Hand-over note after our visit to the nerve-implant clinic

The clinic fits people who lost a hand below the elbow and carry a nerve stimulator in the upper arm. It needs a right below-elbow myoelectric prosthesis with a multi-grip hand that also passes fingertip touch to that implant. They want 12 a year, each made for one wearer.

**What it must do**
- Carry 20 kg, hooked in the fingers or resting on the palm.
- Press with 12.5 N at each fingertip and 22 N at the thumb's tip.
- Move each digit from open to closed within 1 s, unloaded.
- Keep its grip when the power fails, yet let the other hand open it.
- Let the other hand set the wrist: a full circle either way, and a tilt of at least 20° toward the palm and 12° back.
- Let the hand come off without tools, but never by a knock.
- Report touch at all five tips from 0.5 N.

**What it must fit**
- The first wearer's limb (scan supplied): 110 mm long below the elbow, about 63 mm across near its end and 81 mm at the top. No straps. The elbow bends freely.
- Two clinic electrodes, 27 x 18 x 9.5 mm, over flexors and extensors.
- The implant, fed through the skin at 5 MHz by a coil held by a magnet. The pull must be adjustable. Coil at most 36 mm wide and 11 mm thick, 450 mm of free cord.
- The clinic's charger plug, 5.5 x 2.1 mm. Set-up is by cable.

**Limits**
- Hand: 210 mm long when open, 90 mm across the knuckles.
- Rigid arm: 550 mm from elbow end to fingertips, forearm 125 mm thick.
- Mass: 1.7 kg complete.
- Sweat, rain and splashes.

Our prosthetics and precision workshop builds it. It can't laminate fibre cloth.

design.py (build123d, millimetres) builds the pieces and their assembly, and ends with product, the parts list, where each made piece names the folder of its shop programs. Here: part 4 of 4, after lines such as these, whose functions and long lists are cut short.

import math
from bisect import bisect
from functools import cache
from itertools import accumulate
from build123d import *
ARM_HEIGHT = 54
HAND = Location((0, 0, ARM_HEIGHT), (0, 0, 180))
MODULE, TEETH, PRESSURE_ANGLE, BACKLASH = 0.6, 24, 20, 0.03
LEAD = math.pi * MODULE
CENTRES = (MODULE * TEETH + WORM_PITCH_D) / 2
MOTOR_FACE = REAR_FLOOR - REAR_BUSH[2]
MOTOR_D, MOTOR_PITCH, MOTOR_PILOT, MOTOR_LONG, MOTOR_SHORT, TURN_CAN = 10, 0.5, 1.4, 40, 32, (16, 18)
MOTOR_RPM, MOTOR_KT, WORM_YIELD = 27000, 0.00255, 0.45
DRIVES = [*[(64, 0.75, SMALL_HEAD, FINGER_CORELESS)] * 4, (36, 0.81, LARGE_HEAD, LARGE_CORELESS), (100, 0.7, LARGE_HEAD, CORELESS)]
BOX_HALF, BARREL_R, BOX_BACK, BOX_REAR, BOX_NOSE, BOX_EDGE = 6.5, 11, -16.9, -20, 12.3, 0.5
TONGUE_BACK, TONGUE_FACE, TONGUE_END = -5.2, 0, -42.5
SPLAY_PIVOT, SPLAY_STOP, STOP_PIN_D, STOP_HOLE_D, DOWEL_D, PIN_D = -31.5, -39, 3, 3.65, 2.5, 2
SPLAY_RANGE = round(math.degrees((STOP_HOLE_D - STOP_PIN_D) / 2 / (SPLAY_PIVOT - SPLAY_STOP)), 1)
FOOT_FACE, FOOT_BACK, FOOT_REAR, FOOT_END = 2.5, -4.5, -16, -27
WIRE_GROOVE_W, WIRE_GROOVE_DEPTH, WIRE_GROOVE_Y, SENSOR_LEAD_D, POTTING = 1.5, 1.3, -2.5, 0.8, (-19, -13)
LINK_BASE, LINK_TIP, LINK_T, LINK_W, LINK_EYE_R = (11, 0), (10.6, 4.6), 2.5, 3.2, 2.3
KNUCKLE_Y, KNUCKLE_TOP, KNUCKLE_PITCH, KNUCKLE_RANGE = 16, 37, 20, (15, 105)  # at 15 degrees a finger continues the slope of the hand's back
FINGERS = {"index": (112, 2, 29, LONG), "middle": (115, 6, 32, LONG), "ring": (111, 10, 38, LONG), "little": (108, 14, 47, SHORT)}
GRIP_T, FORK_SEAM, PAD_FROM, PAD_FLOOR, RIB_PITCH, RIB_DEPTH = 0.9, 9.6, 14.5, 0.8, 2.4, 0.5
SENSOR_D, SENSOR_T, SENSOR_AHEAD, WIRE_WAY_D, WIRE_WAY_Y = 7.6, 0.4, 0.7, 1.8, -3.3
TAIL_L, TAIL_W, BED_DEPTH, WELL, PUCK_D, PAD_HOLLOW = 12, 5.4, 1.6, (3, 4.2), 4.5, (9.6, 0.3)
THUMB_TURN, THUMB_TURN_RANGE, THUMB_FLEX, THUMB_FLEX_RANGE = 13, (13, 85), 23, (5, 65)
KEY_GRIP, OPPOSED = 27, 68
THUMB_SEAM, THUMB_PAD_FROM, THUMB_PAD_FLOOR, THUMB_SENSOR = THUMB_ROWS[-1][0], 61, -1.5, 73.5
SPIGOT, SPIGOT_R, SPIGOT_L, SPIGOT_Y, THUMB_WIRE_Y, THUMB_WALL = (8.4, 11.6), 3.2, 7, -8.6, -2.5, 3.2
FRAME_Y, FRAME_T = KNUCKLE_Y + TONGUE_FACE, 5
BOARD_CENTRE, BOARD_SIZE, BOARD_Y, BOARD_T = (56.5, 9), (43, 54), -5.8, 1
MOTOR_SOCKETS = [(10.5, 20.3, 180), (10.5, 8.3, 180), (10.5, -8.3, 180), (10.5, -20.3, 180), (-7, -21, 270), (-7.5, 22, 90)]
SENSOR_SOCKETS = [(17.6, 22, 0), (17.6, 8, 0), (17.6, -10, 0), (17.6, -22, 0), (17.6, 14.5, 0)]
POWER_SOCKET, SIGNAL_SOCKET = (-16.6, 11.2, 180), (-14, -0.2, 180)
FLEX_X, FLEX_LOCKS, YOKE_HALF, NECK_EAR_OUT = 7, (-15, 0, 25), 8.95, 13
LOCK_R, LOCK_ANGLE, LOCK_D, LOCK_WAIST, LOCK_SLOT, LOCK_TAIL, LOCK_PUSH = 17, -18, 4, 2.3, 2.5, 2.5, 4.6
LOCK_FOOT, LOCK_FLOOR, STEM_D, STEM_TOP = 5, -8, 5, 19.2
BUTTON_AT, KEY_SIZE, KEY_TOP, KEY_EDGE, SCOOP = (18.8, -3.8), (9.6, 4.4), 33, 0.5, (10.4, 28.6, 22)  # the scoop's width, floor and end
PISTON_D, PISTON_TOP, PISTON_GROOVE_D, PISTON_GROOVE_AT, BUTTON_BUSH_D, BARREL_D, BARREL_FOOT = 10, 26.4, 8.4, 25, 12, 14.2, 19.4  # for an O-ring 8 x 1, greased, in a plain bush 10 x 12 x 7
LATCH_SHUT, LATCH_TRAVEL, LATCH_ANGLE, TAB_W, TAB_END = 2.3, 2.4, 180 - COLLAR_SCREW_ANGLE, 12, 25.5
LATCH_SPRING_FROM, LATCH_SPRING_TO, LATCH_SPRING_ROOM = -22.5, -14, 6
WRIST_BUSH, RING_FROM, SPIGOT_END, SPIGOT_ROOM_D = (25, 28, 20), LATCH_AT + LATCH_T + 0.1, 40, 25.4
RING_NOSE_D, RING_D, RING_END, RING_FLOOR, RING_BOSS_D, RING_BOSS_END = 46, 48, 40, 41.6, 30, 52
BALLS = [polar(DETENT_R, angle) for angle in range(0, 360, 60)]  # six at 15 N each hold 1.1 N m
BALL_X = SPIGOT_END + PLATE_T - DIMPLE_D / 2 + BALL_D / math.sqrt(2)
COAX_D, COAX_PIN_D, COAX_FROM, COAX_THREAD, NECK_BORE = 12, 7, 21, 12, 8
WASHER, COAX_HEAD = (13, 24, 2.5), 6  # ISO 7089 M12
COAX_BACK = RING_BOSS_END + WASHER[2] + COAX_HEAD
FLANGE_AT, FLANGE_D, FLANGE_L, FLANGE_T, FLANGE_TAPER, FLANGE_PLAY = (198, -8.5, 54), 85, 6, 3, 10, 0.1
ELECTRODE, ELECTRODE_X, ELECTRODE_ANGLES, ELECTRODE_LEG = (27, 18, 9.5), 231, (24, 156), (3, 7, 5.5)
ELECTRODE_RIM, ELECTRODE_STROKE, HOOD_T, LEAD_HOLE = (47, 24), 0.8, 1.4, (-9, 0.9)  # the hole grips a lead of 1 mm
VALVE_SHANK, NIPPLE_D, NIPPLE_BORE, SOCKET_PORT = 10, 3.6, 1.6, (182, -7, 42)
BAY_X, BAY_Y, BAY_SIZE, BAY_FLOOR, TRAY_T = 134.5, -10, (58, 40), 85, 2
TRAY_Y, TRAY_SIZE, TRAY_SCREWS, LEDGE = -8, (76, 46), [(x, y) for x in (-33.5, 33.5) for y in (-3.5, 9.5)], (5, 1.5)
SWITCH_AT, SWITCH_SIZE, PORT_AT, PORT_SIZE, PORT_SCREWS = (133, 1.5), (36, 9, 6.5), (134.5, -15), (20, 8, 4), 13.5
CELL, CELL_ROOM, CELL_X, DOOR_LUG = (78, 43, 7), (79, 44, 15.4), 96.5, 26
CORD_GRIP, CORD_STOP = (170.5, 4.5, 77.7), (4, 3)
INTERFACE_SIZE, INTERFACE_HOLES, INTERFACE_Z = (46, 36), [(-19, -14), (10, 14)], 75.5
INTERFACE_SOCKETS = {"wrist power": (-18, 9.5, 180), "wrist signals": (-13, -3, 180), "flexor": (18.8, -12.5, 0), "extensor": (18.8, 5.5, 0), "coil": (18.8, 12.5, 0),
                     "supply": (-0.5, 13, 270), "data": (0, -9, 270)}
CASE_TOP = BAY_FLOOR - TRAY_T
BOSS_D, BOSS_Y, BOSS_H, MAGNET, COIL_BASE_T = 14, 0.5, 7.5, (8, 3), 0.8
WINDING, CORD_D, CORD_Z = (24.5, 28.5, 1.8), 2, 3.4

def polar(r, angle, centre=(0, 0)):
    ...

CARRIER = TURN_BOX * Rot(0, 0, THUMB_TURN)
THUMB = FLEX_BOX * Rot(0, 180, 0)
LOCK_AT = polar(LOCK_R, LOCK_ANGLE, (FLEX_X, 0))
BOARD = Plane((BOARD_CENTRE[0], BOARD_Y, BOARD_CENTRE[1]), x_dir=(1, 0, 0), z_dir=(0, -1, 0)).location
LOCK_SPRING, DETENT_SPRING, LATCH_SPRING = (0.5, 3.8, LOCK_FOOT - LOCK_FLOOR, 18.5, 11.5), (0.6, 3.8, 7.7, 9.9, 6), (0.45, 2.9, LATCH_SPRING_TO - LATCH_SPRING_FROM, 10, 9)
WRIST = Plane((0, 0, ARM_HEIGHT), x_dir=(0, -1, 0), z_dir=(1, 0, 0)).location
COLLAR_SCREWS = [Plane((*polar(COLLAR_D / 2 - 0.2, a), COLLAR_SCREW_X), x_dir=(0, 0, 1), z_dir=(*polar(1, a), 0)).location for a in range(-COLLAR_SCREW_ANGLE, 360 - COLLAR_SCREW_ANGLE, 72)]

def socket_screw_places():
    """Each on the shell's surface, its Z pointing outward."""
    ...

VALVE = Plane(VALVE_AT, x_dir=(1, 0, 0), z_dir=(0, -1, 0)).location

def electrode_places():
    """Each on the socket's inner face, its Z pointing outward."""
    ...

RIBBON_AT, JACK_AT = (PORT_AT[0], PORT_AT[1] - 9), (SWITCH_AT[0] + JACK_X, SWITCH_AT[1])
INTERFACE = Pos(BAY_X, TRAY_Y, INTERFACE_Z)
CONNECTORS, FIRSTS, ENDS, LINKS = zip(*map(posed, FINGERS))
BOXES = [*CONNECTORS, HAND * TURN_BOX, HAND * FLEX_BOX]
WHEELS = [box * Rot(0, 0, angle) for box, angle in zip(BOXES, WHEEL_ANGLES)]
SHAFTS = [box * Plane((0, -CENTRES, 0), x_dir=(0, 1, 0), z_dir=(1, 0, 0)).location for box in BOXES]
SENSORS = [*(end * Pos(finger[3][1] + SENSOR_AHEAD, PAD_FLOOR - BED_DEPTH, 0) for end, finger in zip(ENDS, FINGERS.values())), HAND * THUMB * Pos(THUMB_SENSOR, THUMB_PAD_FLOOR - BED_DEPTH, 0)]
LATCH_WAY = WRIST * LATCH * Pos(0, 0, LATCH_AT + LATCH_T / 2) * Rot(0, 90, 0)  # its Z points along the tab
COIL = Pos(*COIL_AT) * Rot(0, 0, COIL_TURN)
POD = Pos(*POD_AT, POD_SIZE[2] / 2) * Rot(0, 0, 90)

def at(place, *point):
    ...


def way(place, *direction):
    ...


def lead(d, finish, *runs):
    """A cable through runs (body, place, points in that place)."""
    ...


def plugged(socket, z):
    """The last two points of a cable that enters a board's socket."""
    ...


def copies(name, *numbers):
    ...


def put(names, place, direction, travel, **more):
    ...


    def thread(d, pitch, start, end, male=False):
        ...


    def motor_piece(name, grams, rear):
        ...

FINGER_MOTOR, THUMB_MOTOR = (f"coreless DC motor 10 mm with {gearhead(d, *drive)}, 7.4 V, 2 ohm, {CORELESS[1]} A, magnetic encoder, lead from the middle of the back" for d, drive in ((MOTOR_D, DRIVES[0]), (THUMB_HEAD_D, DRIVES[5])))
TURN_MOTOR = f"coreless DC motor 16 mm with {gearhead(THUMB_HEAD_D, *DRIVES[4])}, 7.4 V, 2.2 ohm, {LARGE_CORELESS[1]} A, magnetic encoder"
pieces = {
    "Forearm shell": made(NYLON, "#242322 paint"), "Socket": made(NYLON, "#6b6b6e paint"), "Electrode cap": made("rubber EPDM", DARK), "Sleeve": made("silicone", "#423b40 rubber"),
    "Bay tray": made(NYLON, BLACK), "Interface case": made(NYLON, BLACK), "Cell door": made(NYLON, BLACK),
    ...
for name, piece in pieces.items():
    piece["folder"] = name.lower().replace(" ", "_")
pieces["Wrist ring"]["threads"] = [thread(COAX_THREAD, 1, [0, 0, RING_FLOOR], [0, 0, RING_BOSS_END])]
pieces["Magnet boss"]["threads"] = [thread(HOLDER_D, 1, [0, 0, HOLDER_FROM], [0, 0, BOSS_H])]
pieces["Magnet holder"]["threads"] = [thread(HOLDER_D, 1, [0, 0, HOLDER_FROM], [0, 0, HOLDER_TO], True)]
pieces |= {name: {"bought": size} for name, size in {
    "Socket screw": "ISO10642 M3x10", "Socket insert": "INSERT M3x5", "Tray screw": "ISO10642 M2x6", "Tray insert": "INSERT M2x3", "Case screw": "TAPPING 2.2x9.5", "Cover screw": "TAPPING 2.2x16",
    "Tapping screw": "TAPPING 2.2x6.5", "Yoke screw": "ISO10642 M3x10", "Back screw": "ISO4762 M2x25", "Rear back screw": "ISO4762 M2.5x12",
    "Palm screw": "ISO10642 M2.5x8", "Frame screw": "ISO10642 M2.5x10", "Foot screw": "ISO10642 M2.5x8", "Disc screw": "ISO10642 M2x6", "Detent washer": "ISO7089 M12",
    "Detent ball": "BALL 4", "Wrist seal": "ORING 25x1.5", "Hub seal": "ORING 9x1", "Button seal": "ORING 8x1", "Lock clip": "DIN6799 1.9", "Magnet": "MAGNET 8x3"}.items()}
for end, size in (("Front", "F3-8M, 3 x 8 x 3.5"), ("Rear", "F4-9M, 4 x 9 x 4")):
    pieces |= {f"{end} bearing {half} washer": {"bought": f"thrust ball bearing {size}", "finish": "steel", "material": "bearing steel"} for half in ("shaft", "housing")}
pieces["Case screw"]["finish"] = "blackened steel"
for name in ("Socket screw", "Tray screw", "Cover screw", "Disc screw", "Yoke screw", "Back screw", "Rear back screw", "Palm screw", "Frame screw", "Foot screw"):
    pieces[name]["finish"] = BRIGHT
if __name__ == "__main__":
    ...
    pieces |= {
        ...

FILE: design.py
        "Wrist boot": {"bought": "rolling diaphragm 46 x 38, EPDM, beaded at both rims", "finish": "black rubber", "material": "rubber EPDM"},
        **{f"{name} gasket": {"bought": "self-adhesive closed-cell EPDM foam strip 1.6 x 1", "finish": "dark grey rubber", "material": "foam", "grams": 0.1} for name in ("Upper", "Front", "Lower")},
        "Button bush": {"bought": "plain polyamide bush 10 x 12 x 7", "finish": "dark grey plastic", "material": "PA6", "grams": 0.3},
        "Ribbon grommet": {"bought": "grommet for a four-core flat cable, hole 7 x 4", "finish": "black rubber", "material": "rubber EPDM"},
        "Finger gearmotor": motor_piece(FINGER_MOTOR, 18, BOX_REAR), "Turn gearmotor": motor_piece(TURN_MOTOR, 26, FOOT_REAR - 1.6), "Thumb gearmotor": motor_piece(THUMB_MOTOR, 22, FOOT_REAR - 1.6),
        **{f"{name} gearmotor shaft": {"bought": unit, "finish": "steel", "material": "steel"} for name, unit in (("Finger", FINGER_MOTOR), ("Turn", TURN_MOTOR), ("Thumb", THUMB_MOTOR))},
        "Touch sensor": {"bought": "force-sensing resistor 7.6 mm with short tail, 15.8 long, 0.2 to 20 N", "finish": "black plastic", "material": "PET", "grams": 0.1},
        "Coaxial plug": {"bought": "six-band coaxial wrist plug (slip ring), power bands 10 A", "finish": "gold", "material": "PBT", "grams": 8, "threads": [thread(COAX_THREAD, 1, [0, 0, RING_FLOOR + 1], [0, 0, COAX_BACK - COAX_HEAD], True)]},
        "Coaxial socket": {"bought": "six-band coaxial wrist socket (slip ring), power bands 10 A", "finish": "black plastic", "material": "PBT", "grams": 4},
        "Cell": {"bought": "lithium polymer cell 3.7 V 2200 mAh 11 A, 78 x 43 x 7, with protection and thermistor", "finish": "white plastic", "material": "lithium polymer", "grams": 48},
        "Cell pad": {"bought": "self-adhesive EPDM foam tape 30 x 2", "finish": "black rubber", "material": "foam", "grams": 0.5},
        "Cord stop": {"bought": "crimp sleeve for 2 mm cord", "finish": "brass", "material": "brass", "grams": 0.2},
        "Electrode": {"bought": "myoelectrode with amplifier 27 x 18 x 9.5, rubber suspension legs", "finish": "white plastic", "material": "ABS", "grams": 5},
        "Power switch": {"bought": "prosthesis power switch 8.4 V 10 A with sealed jack 5.5 x 2.1 and balancing charger for two cells, thermistor inputs, output off while charging", "finish": "#202022 plastic", "material": "ABS", "grams": 5},
        "Data port": {"bought": "four-pin data port of the battery harness", "finish": "#e3c79a plastic", "material": "PA6", "grams": 1},
        "Air valve": {"bought": "one-way expulsion valve with hose nipple, 5 mm self-tapping shank", "finish": "white plastic", "material": "acetal (POM)", "grams": 1, "threads": [thread(5, -0.8, [0, 0, 0], [0, 0, -VALVE_SHANK], True)]},
        "Coil winding": {"bought": "self-bonded litz air coil 28.5 mm, 3.3 uH", "finish": "copper", "material": "copper", "grams": 2},
        "Ferrite": {"bought": "ferrite sleeve 4.6 x 12", "finish": "dark grey plastic", "material": "ferrite", "grams": 0.8},
    }

    # ------------------------------------------------------------ bodies, joints and drives
    WORLD, X, Y, Z = Location(), (1, 0, 0), (0, 1, 0), (0, 0, 1)
    minus = lambda direction: tuple(-v for v in direction)
    part_of = lambda name, n: f"{name}-{n}" if n < 4 else f"Short {name.lower()}-1"
    MOTORS = [*((f"Finger gearmotor-{n}", f"Finger gearmotor shaft-{n}") for n in range(1, 5)), ("Turn gearmotor-1", "Turn gearmotor shaft-1"), ("Thumb gearmotor-1", "Thumb gearmotor shaft-1")]
    CASES = [*copies("Knuckle connector", 1, 2, 3, 4), *copies("Thumb gearbox", 1, 2)]
    DRIVEN = [*(f"{name} knuckle" for name in FINGERS), "thumb turn", "thumb flexion"]
    BALL_NUMBERS = range(1, len(BALLS) + 1)
    CASE_BODIES = [*(f"{name} connector" for name in FINGERS), "palm", "thumb"]
    case_parts = lambda n: [CASES[n - 1], f"Gear cap-{n}", f"Front bush-{n}", f"Front bearing housing washer-{n}", f"Rear bearing housing washer-{n}", f"Worm bush-{n}", MOTORS[n - 1][0]]
    wheel_parts = lambda n: [f"Worm wheel-{n}", *copies("Hub seal", 2 * n - 1, 2 * n), f"Drive axle-{n}", f"Clutch ring-{n}", f"Knuckle disc-{n}", f"Disc screw-{n}"]

    def hinge(name, on, moves, place, axis=Z, **more):
        return {"name": name, "type": "hinge", "on": on, "moves": moves, "at": at(place), "axis": way(place, *axis), **more}

    bodies = {
        "forearm": ["Forearm shell-1"],
        "neck": ["Wrist neck-1", "Detent plate-1", "Wrist boot-1", "Coaxial socket-1"], "latch": ["Release latch-1"],
        "palm": ["Palm frame-1", "Wrist yoke-1", "Lock spring-1", "Knuckle brace-1", "Palm cover-1", "Palm pad-1", "Gaiter-1", "Back cover-1", "Upper gasket-1", "Front gasket-1", "Lower gasket-1", "Button bush-1", "Button panel-1", "Hand controller-1", "Rear back screw-1", *case_parts(5),
                 *copies("Flexion screw", 1, 2), *copies("Yoke screw", 1, 2, 3), *copies("Yoke dowel", 1, 2), *copies("Foot dowel", 1, 2), *copies("Splay stop", 1, 2, 3, 4), *copies("Tapping screw", 5, 6, 7), *copies("Back screw", 1, 2), *copies("Cover screw", 1, 2), *copies("Palm screw", 1, 2), *copies("Frame screw", 1, 2)],
        "lock": ["Lock button-1", "Lock clip-1"], "cap": ["Button cap-1", "Button seal-1"], **{f"detent {n}": [f"Detent ball-{n}"] for n in BALL_NUMBERS},
        "carrier": ["Thumb carrier-1", *wheel_parts(5), *wheel_parts(6)],
        "thumb": ["Thumb body-1", "Thumb tip-1", "Thumb pad-1", "Touch sensor-5", *case_parts(6), *copies("Foot screw", 1, 2)],
    }
    joints = [
        hinge("wrist rotation", "forearm", "neck", WRIST * Pos(0, 0, RING_FROM + WRIST_BUSH[2] / 2), holds_by=["Detent ball-1", "Detent plate-1"]),
        {"name": "wrist release", "type": "slide", "on": "forearm", "moves": "latch", "at": at(LATCH_WAY), "axis": way(LATCH_WAY, *Z), "range": [-LATCH_TRAVEL, 0]},
        *({"name": f"detent {n}", "type": "slide", "on": "forearm", "moves": f"detent {n}", "at": at(WRIST, x, y, BALL_X), "axis": X, "range": [0, 1]} for n, (x, y) in enumerate(BALLS, 1)),
        hinge("wrist flexion", "neck", "palm", HAND * Pos(FLEX_X, 0, 0), range=[FLEX_LOCKS[0], FLEX_LOCKS[-1]], after={"wrist lock": -LOCK_PUSH}, holds_by=["Lock button-1", "Wrist neck-1"]),
        {"name": "wrist lock", "type": "slide", "on": "palm", "moves": "lock", "at": at(HAND, *LOCK_AT, YOKE_HALF), "axis": Z, "range": [-LOCK_PUSH, 0]},
        {"name": "wrist button", "type": "slide", "on": "palm", "moves": "cap", "at": at(HAND, *BUTTON_AT, PISTON_GROOVE_AT), "axis": Z, "range": [-LOCK_PUSH, 0]},
        hinge("thumb turn", "palm", "carrier", BOXES[4], range=[angle - THUMB_TURN for angle in THUMB_TURN_RANGE]),
        hinge("thumb flexion", "carrier", "thumb", BOXES[5], minus(Z), range=[THUMB_FLEX - angle for angle in THUMB_FLEX_RANGE[::-1]], after={"thumb turn": OPPOSED}),
    ]
    stops = [*({"joint": "wrist flexion", "at": angle, "between": ["Wrist yoke-1", "Wrist neck-1"]} for angle in FLEX_LOCKS[::2]),
             {"joint": "wrist lock", "at": -LOCK_PUSH, "between": ["Lock button-1", "Wrist neck-1"]}, {"joint": "wrist lock", "at": 0, "between": ["Lock clip-1", "Wrist yoke-1"]},
             *({"joint": "wrist release", "at": end, "between": ["Release latch-1", "Wrist collar-1"]} for end in (-LATCH_TRAVEL, 0))]
    # Gearmotors, coaxial plug and the disc, splay, flexion, yoke, frame and foot screws go in with threadlocker, which isn't listed
    joins = [["Wrist ring-1", "Forearm shell-1", "glue"], ["Power switch-1", "Bay tray-1", "glue"], ["Cell pad-1", "Interface case-1", "glue"], ["Coaxial socket-1", "Wrist neck-1", "glue"], ["Detent plate-1", "Wrist neck-1", "glue"], ["Palm pad-1", "Palm cover-1", "glue"], ["Gaiter-1", "Palm cover-1", "glue"],
             ["Button panel-1", "Back cover-1", "glue"], ["Button bush-1", "Back cover-1", "glue"], ["Thumb tip-1", "Thumb body-1", "glue"], ["Thumb pad-1", "Thumb tip-1", "glue"], ["Touch sensor-5", "Thumb tip-1", "glue"],
             ["Coil base-1", "Coil housing-1", "glue"], ["Magnet boss-1", "Coil housing-1", "glue"], ["Coil winding-1", "Coil housing-1", "glue"], ["Magnet-1", "Magnet holder-1", "glue"], ["Pod shell-1", "Pod shell-2", "glue"],
             ["Gaiter-1", "Back cover-1", "snap"], ["Wrist boot-1", "Wrist neck-1", "glue"], *([f"{name} gasket-1", "Back cover-1", "glue"] for name in ("Upper", "Front", "Lower")),
             *([copy, "Socket-1", "snap"] for copy in copies("Electrode cap", 1, 2)), ["Wrist bush-1", "Wrist ring-1", "press"], *([copy, "Socket-1", "press"] for copy in (*copies("Socket insert", 1, 2, 3), *copies("Electrode", 1, 2))),
             *([copy, "Bay tray-1", "press"] for copy in copies("Tray insert", 1, 2, 3, 4)), *([copy, "Palm frame-1", "press"] for copy in copies("Splay stop", 1, 2, 3, 4)),
             *([copy, "Wrist yoke-1", "press"] for copy in copies("Yoke dowel", 1, 2)), *([copy, CASES[4], "press"] for copy in copies("Foot dowel", 1, 2))]
    # The knuckles have their range at any setting of wrist and splay; it is stated at rest
    loops, AT_REST = [], dict.fromkeys(["wrist rotation", "wrist flexion", *(f"{name} splay" for name in FINGERS)], 0)
    for n, (name, (_, _, flexion, _)) in enumerate(FINGERS.items(), 1):
        base, end_place = CONNECTORS[n - 1], ENDS[n - 1]
        bodies[f"{name} connector"] = [*case_parts(n), f"Link dowel-{n}", f"Splay screw-{n}", f"Lead potting-{n}"]
        bodies[f"{name} first"] = [part_of("First segment", n), part_of("Finger grip", n), *wheel_parts(n), f"Joint pin-{n}", f"Joint disc-{n}", f"Disc screw-{n + 6}"]
        bodies[f"{name} end"] = [part_of("End segment", n), part_of("Tip pad", n), f"Touch sensor-{n}", f"Link pin-{n}"]
        bodies[f"{name} link"] = [part_of("Link", n)]
        joints += [hinge(f"{name} splay", "palm", f"{name} connector", base * Pos(SPLAY_PIVOT, TONGUE_FACE + FRAME_T / 2, 0), Y, range=[-SPLAY_RANGE, SPLAY_RANGE], holds_by=["Knuckle brace-1", CASES[n - 1]]),
                   hinge(f"{name} knuckle", f"{name} connector", f"{name} first", base, range=[angle - flexion for angle in KNUCKLE_RANGE], after=AT_REST),
                   hinge(f"{name} middle joint", f"{name} first", f"{name} end", end_place), hinge(f"{name} link", f"{name} connector", f"{name} link", LINKS[n - 1])]
        loops.append({"between": [f"{name} link", f"{name} end"], "at": at(end_place, *LINK_TIP, 0), "axis": way(base, *Z)})
        stops += [{"joint": f"{name} splay", "at": side * SPLAY_RANGE, "between": [CASES[n - 1], f"Splay stop-{n}"]} for side in (-1, 1)]
        stops.append({"joint": f"{name} knuckle", "at": KNUCKLE_RANGE[0] - flexion, "between": [part_of("First segment", n), CASES[n - 1]]})
        joins += [[part_of("Finger grip", n), part_of("First segment", n), "glue"], [part_of("Tip pad", n), part_of("End segment", n), "glue"], [f"Touch sensor-{n}", part_of("End segment", n), "glue"],
                  [f"Lead potting-{n}", CASES[n - 1], "glue"], [f"Link dowel-{n}", CASES[n - 1], "press"], [f"Link pin-{n}", part_of("End segment", n), "press"]]
    for n, joint in enumerate(DRIVEN, 1):
        bodies[f"{joint} worm"] = [f"Worm-{n}", f"Front bearing shaft washer-{n}", f"Rear bearing shaft washer-{n}", MOTORS[n - 1][1]]
        joints.append(hinge(f"{joint} worm", CASE_BODIES[n - 1], f"{joint} worm", SHAFTS[n - 1]))
        joins += [[f"Gear cap-{n}", CASES[n - 1], "press"], [f"Front bush-{n}", CASES[n - 1], "press"], [f"Clutch ring-{n}", f"Drive axle-{n}", "press"], [f"Clutch ring-{n}", f"Worm wheel-{n}", "press"]]
    # Rated and peak torque, and idle speed, at each joint: what the motor's current gives or the gearhead bears, whichever is less. The thumb's turn spends up to 0.3 N m on the gaiter.
    # The worms lock themselves, so a load is held without current, and without load on the gearhead, until the clutch slips.
    RATINGS = [(*(round(min((amps - idle) * MOTOR_KT * ratio * share, most) * TEETH * WORM_YIELD, 2) for amps, most in zip(currents, head)), round(6 * MOTOR_RPM / ratio / TEETH))
               for ratio, share, head, (idle, *currents) in DRIVES]

    # ------------------------------------------------------------ order of assembly
    def drive_steps(n):
        box, shaft = BOXES[n - 1], SHAFTS[n - 1]
        bearing = lambda end: [f"{end} bearing {half} washer-{n}" for half in ("shaft", "housing")]
        return [{"put": [CASES[n - 1]]}, put(f"Front bush-{n}", box, minus(X), 58), put(bearing("Front"), box, minus(X), 55),
                {"group": f"wheel {n}", "steps": [{"put": [f"Worm wheel-{n}"]}, put(f"Hub seal-{2 * n - 1}", box, minus(Z), 6), put(f"Hub seal-{2 * n}", box, Z, 6)]},
                put(f"@wheel {n}", box, Z, 16), put(f"Gear cap-{n}", box, Z, 8), put(f"Worm-{n}", box, minus(X), 55, lead=LEAD, at=at(shaft)),
                put(bearing("Rear"), box, minus(X), 40), put(f"Worm bush-{n}", box, minus(X), 36), put(list(MOTORS[n - 1]), box, minus(X), 36)]

    def axle_steps(n):
        wheel = WHEELS[n - 1]
        return [{"group": f"axle {n}", "steps": [{"put": [f"Drive axle-{n}"]}, put(f"Clutch ring-{n}", wheel, Z, 15)]}, put(f"@axle {n}", wheel, minus(Z), 20), put(f"Knuckle disc-{n}", wheel, Z, 5), put(f"Disc screw-{n}", wheel, Z, 8)]

    def sensor_step(n):
        """Slid in tail first and swung down on its bed."""
        place = SENSORS[n - 1]
        return put(f"Touch sensor-{n}", place, (*polar(1, 9), 0), 20, turn={"at": at(place, -TAIL_L, 0, 0), "axis": way(place, *Z), "angle": 9})

    def finger_group(n, name):
        base, first_place, end_place = CONNECTORS[n - 1], FIRSTS[n - 1], ENDS[n - 1]
        return {"group": name, "steps": [
            *drive_steps(n), put(part_of("Link", n), first_place, X, 12), put(f"Link dowel-{n}", base, Z, 15),
            {"group": f"{name} first", "steps": [{"put": [part_of("First segment", n)]}, put(part_of("Finger grip", n), first_place, Y, 22)]}, put(f"@{name} first", first_place, (*polar(1, 20), 0), 60), *axle_steps(n),
            {"group": f"{name} end", "steps": [{"put": [part_of("End segment", n)]}, sensor_step(n), put(part_of("Tip pad", n), end_place, Y, 12)]}, put(f"@{name} end", end_place, (0.8, -0.6, 0), 25),
            put(f"Joint pin-{n}", base, minus(Z), 18), put(f"Joint disc-{n}", base, Z, 5), put(f"Disc screw-{n + 6}", base, Z, 8), put(f"Link pin-{n}", base, Z, 14),
            {"put": [f"Lead potting-{n}"], "in_place": "poured"}]}

    THUMB_PLACE = HAND * THUMB
    hand_steps = [
        *(finger_group(n, name) for n, name in enumerate(FINGERS, 1)),
        {"group": "knuckle row", "steps": [{"put": ["Knuckle brace-1"]}, *(put(f"@{name}", place, X, 70) for name, place in zip(FINGERS, CONNECTORS))]},
        {"group": "thumb base", "steps": [*drive_steps(5), put(copies("Foot dowel", 1, 2), HAND, Y, 8), put("Thumb carrier-1", WHEELS[4], X, 25), *axle_steps(5)]},
        {"group": "thumb", "steps": [*drive_steps(6), put("Thumb body-1", THUMB_PLACE, X, 45), put(copies("Foot screw", 1, 2), THUMB_PLACE, Y, 10), put("Thumb tip-1", THUMB_PLACE, X, 12),
                                     sensor_step(5), put("Thumb pad-1", THUMB_PLACE, Y, 12)]},
        {"group": "wrist", "steps": [{"put": ["Wrist neck-1"]}, put("Coaxial socket-1", WORLD, X, 22), put("Detent plate-1", WORLD, X, 5), put("Wrist yoke-1", HAND, X, 32), put("Flexion screw-1", HAND, Z, 14),
                                     put("Flexion screw-2", HAND, minus(Z), 14), put("Lock spring-1", HAND, Z, 24), put("Lock button-1", HAND, Z, 28), put("Lock clip-1", HAND, minus(X), 3), put("Wrist boot-1", WORLD, X, 56),
                                     put(copies("Yoke dowel", 1, 2), HAND, Y, 8)]},
        {"group": "button", "steps": [{"put": ["Button cap-1"]}, put("Button seal-1", HAND, Z, 9)]},
        {"group": "back", "steps": [{"put": ["Back cover-1"]}, put("Button bush-1", HAND, minus(Z), 15), put("@button", HAND, minus(Z), 15), put(["Upper gasket-1", "Front gasket-1", "Lower gasket-1"], HAND, Y, 6), put("Button panel-1", HAND, minus(Y), 16),
                                    put("Hand controller-1", HAND, Y, 30), put(copies("Tapping screw", 5, 6, 7), HAND, Y, 30)]},
        {"put": ["Palm frame-1"]}, put("@knuckle row", HAND, minus(Y), 35), put(copies("Splay screw", 1, 2, 3, 4), HAND, Y, 12), put(copies("Splay stop", 1, 2, 3, 4), HAND, Y, 10),
        put("@wrist", HAND, minus(Y), 45), put(copies("Yoke screw", 1, 2, 3), HAND, Y, 12), put("@thumb base", HAND, minus(Y), 35), put(copies("Frame screw", 1, 2), HAND, Y, 12),
        put("Palm cover-1", HAND, Y, 35), put(copies("Palm screw", 1, 2), HAND, Y, 12), put("@thumb", WHEELS[5], minus(X), 25), *axle_steps(6),
        put("@back", HAND, minus(Y), 50), put([*copies("Back screw", 1, 2), "Rear back screw-1", *copies("Cover screw", 1, 2)], HAND, minus(Y), 35), put("Palm pad-1", HAND, Y, 25), put("Gaiter-1", THUMB_PLACE, X, 130)]
    # Leads and the hose have no steps, simplified. Their loops let each be plugged in the open: the hand's before the controller is screwed into the back cover,
    # the wrist's harness to the coaxial plug before the ring goes in, and the forearm's to the board while the case is still outside the shell
    order = [
        {"group": "hand", "steps": hand_steps},
        {"group": "tray", "steps": [{"put": ["Bay tray-1"]}, put(copies("Tray insert", 1, 2, 3, 4), WORLD, Z, 8), put("Power switch-1", WORLD, Z, 20), put("Ribbon grommet-1", WORLD, Z, 20), put("Data port-1", WORLD, Z, 20), put(copies("Port screw", 1, 2), WORLD, Z, 20)]},
        {"group": "electronics", "steps": [{"put": ["Interface case-1"]}, put("Cell pad-1", WORLD, X, 75), put("Cord stop-1", WORLD, Z, 8), put("Interface board-1", WORLD, Z, 12), put(copies("Tapping screw", 1, 2), WORLD, Z, 16), put("Cell-1", WORLD, X, 82), put("Cell-2", WORLD, X, 82),
                                           put("Cell door-1", WORLD, X, 5), put(copies("Tapping screw", 3, 4), WORLD, X, 10), put("@tray", WORLD, Z, 10), put(copies("Case screw", 1, 2), WORLD, Z, 25)]},
        {"group": "ring", "steps": [{"put": ["Wrist ring-1"]}, put("Wrist seal-1", WORLD, minus(X), 24), put("Wrist bush-1", WORLD, minus(X), 22), put(copies("Detent ball", *BALL_NUMBERS), WORLD, X, 13),
                                    put(copies("Detent spring", *BALL_NUMBERS), WORLD, X, 10), put("Detent washer-1", WORLD, X, 5), put("Coaxial plug-1", WORLD, X, 34)]},
        {"group": "collar", "steps": [{"put": ["Wrist collar-1"]}, put("Release latch-1", WORLD, X, 12), put("Latch spring-1", WORLD, X, 12)]},
        {"group": "socket", "steps": [{"put": ["Socket-1"]}, *(put(f"Socket insert-{n}", place, Z, 6) for n, place in enumerate(socket_screw_places(), 1)),
                                      *(put(f"{name}-{n}", place, Z, 14) for name in ("Electrode", "Electrode cap") for n, place in enumerate(electrode_places(), 1)), put("Sleeve-1", WORLD, (1, 0, 0.1), 45)]},
        {"put": ["Forearm shell-1"]}, put("@ring", WORLD, minus(X), 40), put("Air valve-1", VALVE, Z, 14), {"put": ["@electronics"], "path": [[0, 0, -7], [220, 0, 0]]}, put(copies("Tray screw", 1, 2, 3, 4), WORLD, Z, 10),
        put("@socket", WORLD, (1, 0, 0.1), 125), *(put(f"Socket screw-{n}", place, Z, 14) for n, place in enumerate(socket_screw_places(), 1)),
        put("@collar", WORLD, minus(X), 12), *(put(f"Collar screw-{n}", WRIST * place, Z, 9) for n, place in enumerate(COLLAR_SCREWS, 1)),
        put("@hand", WORLD, minus(X), 34, aside={"Release latch-1": way(LATCH_WAY, 0, 0, -LATCH_SHUT)}),
        {"group": "magnet", "steps": [{"put": ["Magnet holder-1"]}, put("Magnet-1", WORLD, minus(Z), 6)]},
        {"group": "coil", "steps": [{"put": ["Coil housing-1"]}, put("Coil winding-1", WORLD, minus(Z), 6), put("Coil base-1", WORLD, minus(Z), 4), put("Magnet boss-1", WORLD, Z, 10), put("@magnet", WORLD, Z, 10)]},
        {"group": "pod", "steps": [{"put": ["Pod shell-2"]}, put("Ferrite-1", WORLD, Z, 6), put("Pod shell-1", WORLD, Z, 6)]},
        put("@pod", WORLD, Z, 15), put("@coil", WORLD, Z, 15)]

    # ------------------------------------------------------------ cables
    # Rails: 7.4 V, 10 A from the two cells in series, through the power switch (the only stop: it cuts every drive) to the interface board's 10 A fuse, and on over two
    #   bands of the coaxial plug to the hand controller, by Pico-Lock plugs with two 5.5 A contacts a pole (the supply's has three of 3.5 A). All six motors at their limits draw 4 x 1.25 + 1.11 + 2.8 = 8.91 A.
    #   3.3 V, 0.15 A from a regulator on each board, for logic, encoders and touch sensors.
    # Coaxial plug, from tip to root: minus, flexor, extensor, touch, set-up, plus; so the live band meets no contact but its own. Every signal band and the data port's
    #   lines have a surge diode and a series resistor on each board, and a clamp at the controller's pin, and bear 8.4 V for any time: the hand may be changed with the power on.
    # Charging: the switch's charger has the cells' mid-point and both thermistors on leads of their own, and cuts the output, and so the electrodes, while a plug is in the jack.
    # Hand controller: six MOSFET bridges, each with a gate driver and a shunt, drive the coreless gearmotors over flat leads (two 1 A contacts a pole, four cores for the encoder)
    #   and hold the fingers' to 1.25 A and the thumb flexion's to 1.11 A; the thumb's turn takes up to 2.8 A over three contacts a pole. The thumb's two drives run together.
    #   Five two-core leads bring the touch sensors to the converter. The worms are the brakes.
    # Interface board: a three-core lead to each electrode, fed through a resistor; their signals go on over two bands of the plug; one band carries the touch data back and one
    #   the hand's set-up; a class E stage with a gate driver feeds the coil's two-core cord at 5 MHz; a four-core ribbon reaches the data port, which takes an isolated programming cable.
    # A lead of several cores is drawn as one round cable, without its plug
    UNDER, OVER, WIRE_Z = -1.2, BOARD_T + 1.2, WIRE_GROOVE_DEPTH / 2 - BOX_HALF
    CONTROLLER, MOTOR_END, PORT_Z, TABS = HAND * BOARD, MOTOR_FACE - MOTOR_LONG, BAY_FLOOR + 2, CELL_X + 0.2 + CELL[0]
    # plus, minus and the four signals side by side: offset, diameter, finish, and the socket at each end
    HARNESS = [(s, 1.5, finish, (POWER_SOCKET, INTERFACE_SOCKETS["wrist power"])) for s, finish in ((1.55, "red plastic"), (0, "black plastic"))]
    HARNESS.append((-1.5, 1.2, "grey plastic", (SIGNAL_SOCKET, INTERFACE_SOCKETS["wrist signals"])))
    ALONG_CARRIER = [(20, -10.2, -3), (13, -10, -6), (8, -9.9, -7.2), (2, -9.7, -8.6), (-1.5, -6.5, -10.6)]  # the thumb's leads cross each of its joints at the axis
    LOOP_Y, LOOP_R, LOOPS = 6.5, 6, [(60, 30), (60, 17), (57, 3), (54.5, -11)]  # the service loops behind the fingers' motors: X and Z of each; the index's lies flat, beside the gaiter's web
    cables = []
    for k, (name, (_, _, _, (length, tip, _))) in enumerate(FINGERS.items()):
        (x, z), (u, v, _), tail = LOOPS[k], MOTOR_SOCKETS[k], tip + SENSOR_AHEAD - TAIL_L
        loop = [*((x - step / 3, *polar(LOOP_R, 30 - 55 * step, (LOOP_Y, z))) for step in range(7)), (x - 2.5, 5, z + LOOP_R + 1)]
        if name == "index":
            loop = [(x - 0.3, 1.5, z + 8), *((u_, -1.1 - step / 8, v_) for step, (u_, v_) in enumerate(polar(4, angle, (x, z)) for angle in range(60, -181, -60)))]
        cables.append(lead(0.8, "grey plastic", (f"{name} connector", CONNECTORS[k], (MOTOR_END, -CENTRES, 0), (MOTOR_END - 1, -1 - CENTRES, 0) if name == "index" else (MOTOR_END - 2.5, 1 - CENTRES, 0)), ("palm", HAND, *loop),
                           ("palm", CONTROLLER, *[(u - 12, v, UNDER - 3.5)] * (name != "index"), *plugged(MOTOR_SOCKETS[k], UNDER))))
        cables.append(lead(SENSOR_LEAD_D, "red plastic", (f"{name} end", ENDS[k], (tail + 2.2, PAD_FLOOR - BED_DEPTH - 0.3, 0), (tail + 0.8, WIRE_WAY_Y + 0.7, 0), (tail - 2, WIRE_WAY_Y, 0), (3, WIRE_WAY_Y, 0)),
                           (f"{name} first", FIRSTS[k], (length - 2, -3.1, 0), (length - 9.5, -3, 0), (length - 13, -3.6, -3.5), (19, -6.8, -4), (16, -6.6, -4.2), (17.5, -1.5, -4.4), (14.5, 2, -4.7)),
                           (f"{name} connector", CONNECTORS[k], (7.5, 8.3, WIRE_Z), (2.8, 7.3, WIRE_Z), (-2.6, 7.1, WIRE_Z), (-7, 2.4, WIRE_Z), (-9.8, -1.4, WIRE_Z), *((x, WIRE_GROOVE_Y, WIRE_Z) for x in POTTING[::-1]), (-23, -5, WIRE_Z), (-25.5, -11, WIRE_Z),
                            (-29, -16.8, WIRE_Z), (-43, -17.3, -5), (-46, -17.3, -1.5), (-43, -17.3, 2), (-31, -17.6, 2)),
                           ("palm", CONTROLLER, (*polar(6.5, 0, SENSOR_SOCKETS[k][:2]), UNDER - 1.5), *plugged(SENSOR_SOCKETS[k], UNDER))))
    cables += [
        lead(1, "grey plastic", ("palm", HAND, (49, 2.8, -22), (51.5, 2.2, -22.8), (58, 0, -22), (70, -2, -21.5), (73, -5, -20.5), (69, -8, -19.5), (58, -9, -18.6), (52, -8.4, -19.2)), ("palm", CONTROLLER, *plugged(MOTOR_SOCKETS[4], OVER))),
        lead(0.8, "grey plastic", ("thumb", THUMB_PLACE, (MOTOR_LONG - MOTOR_FACE, -CENTRES, 0), (53.2, -10.2, -0.5), (54.2, -8.8, -2), (53.2, -7.3, -3.5), (50.5, -6.6, -4.2), (44, -5.4, -5.2), (30, -4.9, -7.5), (13, -4.9, -7.8), (9, -4, -10.2), (3, -2, -10.6)),
             ("carrier", HAND * CARRIER, *ALONG_CARRIER), ("palm", HAND, (54.6, 9.5, 19), (54.6, 3, 21), (54.6, -2.2, 26), (54.6, -3, 35), (57, -6, 38.6), (62, -9.5, 33), (66, -10, 25), (60, -11, 21), (56, -11, 28), (53, -9.5, 36.5)),
             ("palm", CONTROLLER, *plugged(MOTOR_SOCKETS[5], OVER))),

        lead(SENSOR_LEAD_D, "red plastic", ("thumb", THUMB_PLACE, (THUMB_SENSOR - TAIL_L + 2.2, THUMB_PAD_FLOOR - BED_DEPTH - 0.3, 0), (61, THUMB_WIRE_Y - 1.1, 0), (55, THUMB_WIRE_Y, 0), (50, THUMB_WIRE_Y, 0), (40, THUMB_WIRE_Y, -4),
                                             (28, THUMB_WIRE_Y, -7.5), (13, THUMB_WIRE_Y, -7.8), (10, -1, -10.2), (3, 0, -10.8)),
             ("carrier", HAND * CARRIER * Pos(0, -0.4, -0.8), *ALONG_CARRIER), ("palm", HAND, (55.6, 9.5, 19), (56, 1, 22.5), (60, -1.2, 24.5), (70, -1, 25), (78, 0, 25), (82, -0.4, 23), (82.5, -3.2, 22.8)), ("palm", CONTROLLER, *plugged(SENSOR_SOCKETS[4], UNDER))),
        *(lead(d, finish, ("neck", HAND, (-COAX_FROM, 0, s), (0, 0, s)),
               ("palm", HAND, (FLEX_X, -1, s), (13, -6.5, s), (15 + s, -13, s / 2 - 2), (18 + s, -16.5, s - 8), (22 + s / 2, -14.5 + s, -12 + s), (24, -12.5 + s, -6), (23, -14 + s, 3), (25, -15 + s, 10), (30.5, -11.5 + s / 2, 16 + 2 * s)),
               ("palm", CONTROLLER * Pos(0, 2 * s - 1.5 if d > 1.2 else 0), *plugged(sockets[0], OVER))) for s, d, finish, sockets in HARNESS),
        # looped under the cells, so that the case can be drawn out of the shell
        *(lead(d, finish, ("forearm", Pos(0, 0, s), (COAX_BACK - 2, 0, ARM_HEIGHT - 5), (68, 0, 48), (85, 0, 44), (120, 2, 44), (165, 4, 44)), ("forearm", WORLD, (176 + s, 6, 37), (165, 8, 30 - s), (120, 10, 31 - s), (82 - s, 12, 35 - s), (72 - s, 11, 56)),
               ("forearm", Pos(0, s), (82, 4, 72), (100, 0, INTERFACE_Z + OVER), (108, -0.5, INTERFACE_Z + OVER)),
               ("forearm", INTERFACE * Pos(0, 2 * s - 1.5 if d > 1.2 else 0), *plugged(sockets[1], OVER))) for s, d, finish, sockets in HARNESS),
        lead(1.5, "red plastic", ("forearm", WORLD, (TABS, 9, 66), (180, 9, 66.5), (183.5, 8, 73), (179, 6.5, 80.8), (166, 6.2, 81.4), (151, 6.8, 81.4), (143, 4, 81.2), (140.5, 2.4, BAY_FLOOR))),
        lead(1.5, "black plastic", ("forearm", WORLD, (TABS, 9, 55.7), (181, 9, 56.5), (186.5, 6, 68), (181, -2, 80.6), (166, -3.6, 81.4), (151, -3.8, 81.4), (143, -1, 81.2), (140.5, 0.6, BAY_FLOOR))),
        lead(1.5, "grey plastic", ("forearm", WORLD, (TABS, -25, 55.7), (178.5, -25, 55.9), (182, -25, 60.9), (178.5, -25, 65.6), (TABS, -25, 66))),
        # the mid-point's tap and the two thermistors' leads
        *(lead(0.8, finish, ("forearm", WORLD, (TABS, y, z), (180 + s, y, z + 0.5), (184 + s, -21, 70), (178, -18 - s, 81), (164, -18 - s, 81.8), (152, -12 - s, 81.8), (141 - 1.5 * s, -4, 81.2), (137 - 1.5 * s, 1, 82), (137 - 1.5 * s, 1.5, BAY_FLOOR)))
          for s, (y, z, finish) in enumerate(((-25, 66, "white plastic"), (-22, 65.6, "yellow plastic"), (-22, 55.7, "yellow plastic")))),
        *(lead(1.5, finish, ("forearm", WORLD, (x, 1.5, BAY_FLOOR), (x + 0.3, 0.6, 82), (x + 2, -4, 80), (x + 6, -4, 78.2)), ("forearm", INTERFACE * Pos(x - 126.5, 0), *plugged(INTERFACE_SOCKETS["supply"], OVER)))
          for x, finish in ((124.5, "red plastic"), (128.5, "black plastic"))),
        *(lead(1.1, finish, ("forearm", WORLD, *((PORT_AT[0] + x, y, z) for y, z in ((PORT_AT[1] - 4, PORT_Z), (-22.2, PORT_Z + 0.2), (RIBBON_AT[1], BAY_FLOOR + 0.5), (RIBBON_AT[1], CASE_TOP - 0.5), (-23.6, 79.5), (-21.5, 77.9), (-17, INTERFACE_Z + OVER)))))
          for x, finish in ((-1.8, "red plastic"), (-0.6, "light grey plastic"), (0.6, "light grey plastic"), (1.8, "light grey plastic"))),
        # each electrode's lead passes a notch of the flange and is looped beside the case, so that the socket can be drawn out
        *(lead(1, "blue plastic", ("forearm", place, *((LEAD_HOLE[0] + x, 0, ELECTRODE[2] + z) for x, z in ((0, -2.5), (0, 2.5), (-4, 4.5), (-15, 2.5)))),
               ("forearm", WORLD, *((x, FLANGE_AT[1] + side * y, z) for x, y, z in ((204, 25, 79), (195, 25.5, 79), (180, 31, 70), (122, 29, 62), (115, 28, 68), (122, 26, 74), (176, 25, 79), (181, 17, 83))), (178, TRAY_Y + socket[1], 80), (168, TRAY_Y + socket[1], 78)),
               ("forearm", INTERFACE, *plugged(socket, OVER))) for place, socket, side in zip(electrode_places(), (INTERFACE_SOCKETS["flexor"], INTERFACE_SOCKETS["extensor"]), (-1, 1))),
        # the air hose, with a loop that lets the socket be drawn back
        lead(5, "clear", ("forearm", VALVE, (0, 0, -VALVE_SHANK - 3), (-0.5, -0.3, -VALVE_SHANK - 8)), ("forearm", WORLD, (186, -30, 45), (168, -30, 36), (150, -24, 34), (148, -10, 38), (164, -7, 42)), ("forearm", Pos(SOCKET_PORT), (-4, 0, 0), (2, 0, 0))),
    ]
    # The coil's cord: a jacket on each side of the pod, and two cores from the board's socket to the winding's ends
    TO_POD = [("forearm", Pos(CORD_GRIP), (-6, 0, 0), (0, 0, 0), (6, 0, 0)), ("forearm", WORLD, (190, 14, 80), (201, 17.5, 81), (225, 20, 88), (255, 29, 86), (280, 40, 75), (298, 42, 66.5), (309, 43.5, 62),
               (310, 50, 60), (298, 50, 65), (283, 44, 86), (276, 32, 101), (274, 12, 107.8), (274, -7, 111), (273.5, -28, 106), (269, -46, 94),
               (261.5, -57, 79), (253, -62.3, 65), (244, -63.5, 49), (236, -60.5, 35), (227, -56, 16), (217, -58, 4), (211.5, -72, 2.8)), ("forearm", POD, (20, 0, 0), (0, 0, 0))]
    TO_COIL = [("forearm", POD, (-20, 0, 0)), ("forearm", WORLD, (207.5, -138, 1.6), (211.5, -157.5, 1), (224, -180, 1), (244, -197, 1), (267, -205, 1), (285, -204.5, 1), (305.5, -196.5, 1), (320, -181, 1), (329, -167, 2)),
               ("forearm", COIL, (0, -31, CORD_Z), (0, -20, CORD_Z))]
    cables += [lead(CORD_D, "black rubber", *TO_POD), lead(CORD_D, "black rubber", ("forearm", POD, (0, 0, 0)), *TO_COIL)]
    cables += [lead(0.5, "black plastic", ("forearm", INTERFACE * Pos(0, s), *plugged(INTERFACE_SOCKETS["coil"], OVER)[::-1]), *TO_POD, *TO_COIL, ("forearm", COIL, (s, -13.3, COIL_BASE_T + WINDING[2] + 0.4))) for s in (-0.6, 0.6)]

    grasp = lambda angle: {f"{name} knuckle": angle - finger[2] for name, finger in FINGERS.items()}
    show, setting = [], AT_REST
    for seconds, move in ((0.8, {**grasp(KNUCKLE_RANGE[0]), "thumb flexion": -30}), (0.6, {"thumb turn": OPPOSED}), (1, {**grasp(50), "ring knuckle": 55, "little knuckle": 46, "thumb flexion": -8}),
                          (0.2, {"wrist lock": -LOCK_PUSH}), (0.6, {"wrist flexion": FLEX_LOCKS[-1]}), (0.2, {"wrist lock": 0}), (1, {"wrist rotation": -90}),
                          (0.9, {**grasp(KNUCKLE_RANGE[0]), "thumb flexion": -30}), (0.4, {"thumb turn": KEY_GRIP}), (0.8, grasp(90)), (0.6, {"thumb flexion": 8})):
        setting = {name: move.get(name, value) for name, value in setting.items()}
        show.append({"move": setting | move, "seconds": seconds})
    product = {
        "name": "Neural-enabled prosthetic arm",
        "yearly": 12,
        "pieces": pieces,
        "bodies": bodies,
        "joins": joins,
        "joints": joints,
        "stops": stops,
        "loops": loops,
        "couples": [{"follows": f"{joint} worm", "drive": joint, "ratio": -TEETH, "between": [f"Worm-{n}", f"Worm wheel-{n}"]} for n, joint in enumerate(DRIVEN, 1)],
        "followers": [{"joint": f"detent {n}", "between": [f"Detent ball-{n}", "Detent plate-1"], "toward": -1} for n in BALL_NUMBERS]
                     + [{"joint": "wrist button", "between": ["Button cap-1", "Lock button-1"], "toward": -1}],
        "springs": [{"copy": "Lock spring-1", "from": ["palm", at(HAND, *LOCK_AT, LOCK_FLOOR)], "to": ["lock", at(HAND, *LOCK_AT, LOCK_FOOT)]},
                    {"copy": "Latch spring-1", "from": ["forearm", at(LATCH_WAY, 0, 0, LATCH_SPRING_FROM)], "to": ["latch", at(LATCH_WAY, 0, 0, LATCH_SPRING_TO)]},
                    *({"copy": f"Detent spring-{n}", "from": ["forearm", at(WRIST, x, y, RING_BOSS_END)], "to": [f"detent {n}", at(WRIST, x, y, RING_BOSS_END - DETENT_SPRING[2])]} for n, (x, y) in enumerate(BALLS, 1))],
        "slings": [["Gaiter-1", "palm", "thumb"], ["Wrist boot-1", "neck", "palm"]],  # boots that fold round what lies between
        "bends": [["Gaiter-1", copy] for copy in ("Thumb carrier-1", "Drive axle-6", "Knuckle disc-6")],  # the carrier's cheeks push the mound along as the thumb turns
        "drives": [{"joint": joint, "by": list(motor), "rated": rated, "peak": peak, "speed": speed, "brake": True} for joint, motor, (rated, peak, speed) in zip(DRIVEN, MOTORS, RATINGS)],
        "tools": [{"on": "Palm frame-1", "at": at(HAND, 100, 35, 7), "payload_kg": 20},
                  *({"on": part_of("Tip pad", n), "at": at(SENSORS[n - 1], -1, BED_DEPTH + 5, 0), "payload_kg": 1.27} for n in range(1, 5)), {"on": "Thumb pad-1", "at": at(SENSORS[4], -1.5, BED_DEPTH + 5, 0), "payload_kg": 2.2}],
        "tolerances": {"together": [["Palm frame", "Wrist yoke"], ["Palm frame", "Thumb gearbox"]]},  # the dowels' holes are reamed with the pieces screwed together
        "cables": cables,
        "order": order,
        "show": show,
        "stands": False,
        "mounted": ["Socket-1"],  # worn on the limb, which holds it by suction
        "carries": [{"on": [part_of("First segment", n) for n in range(1, 5)], "newtons": 200, "way": minus(X)}],
        "spec": {"grams": 1350, "volts": 7.4, "watts": 66},
    }
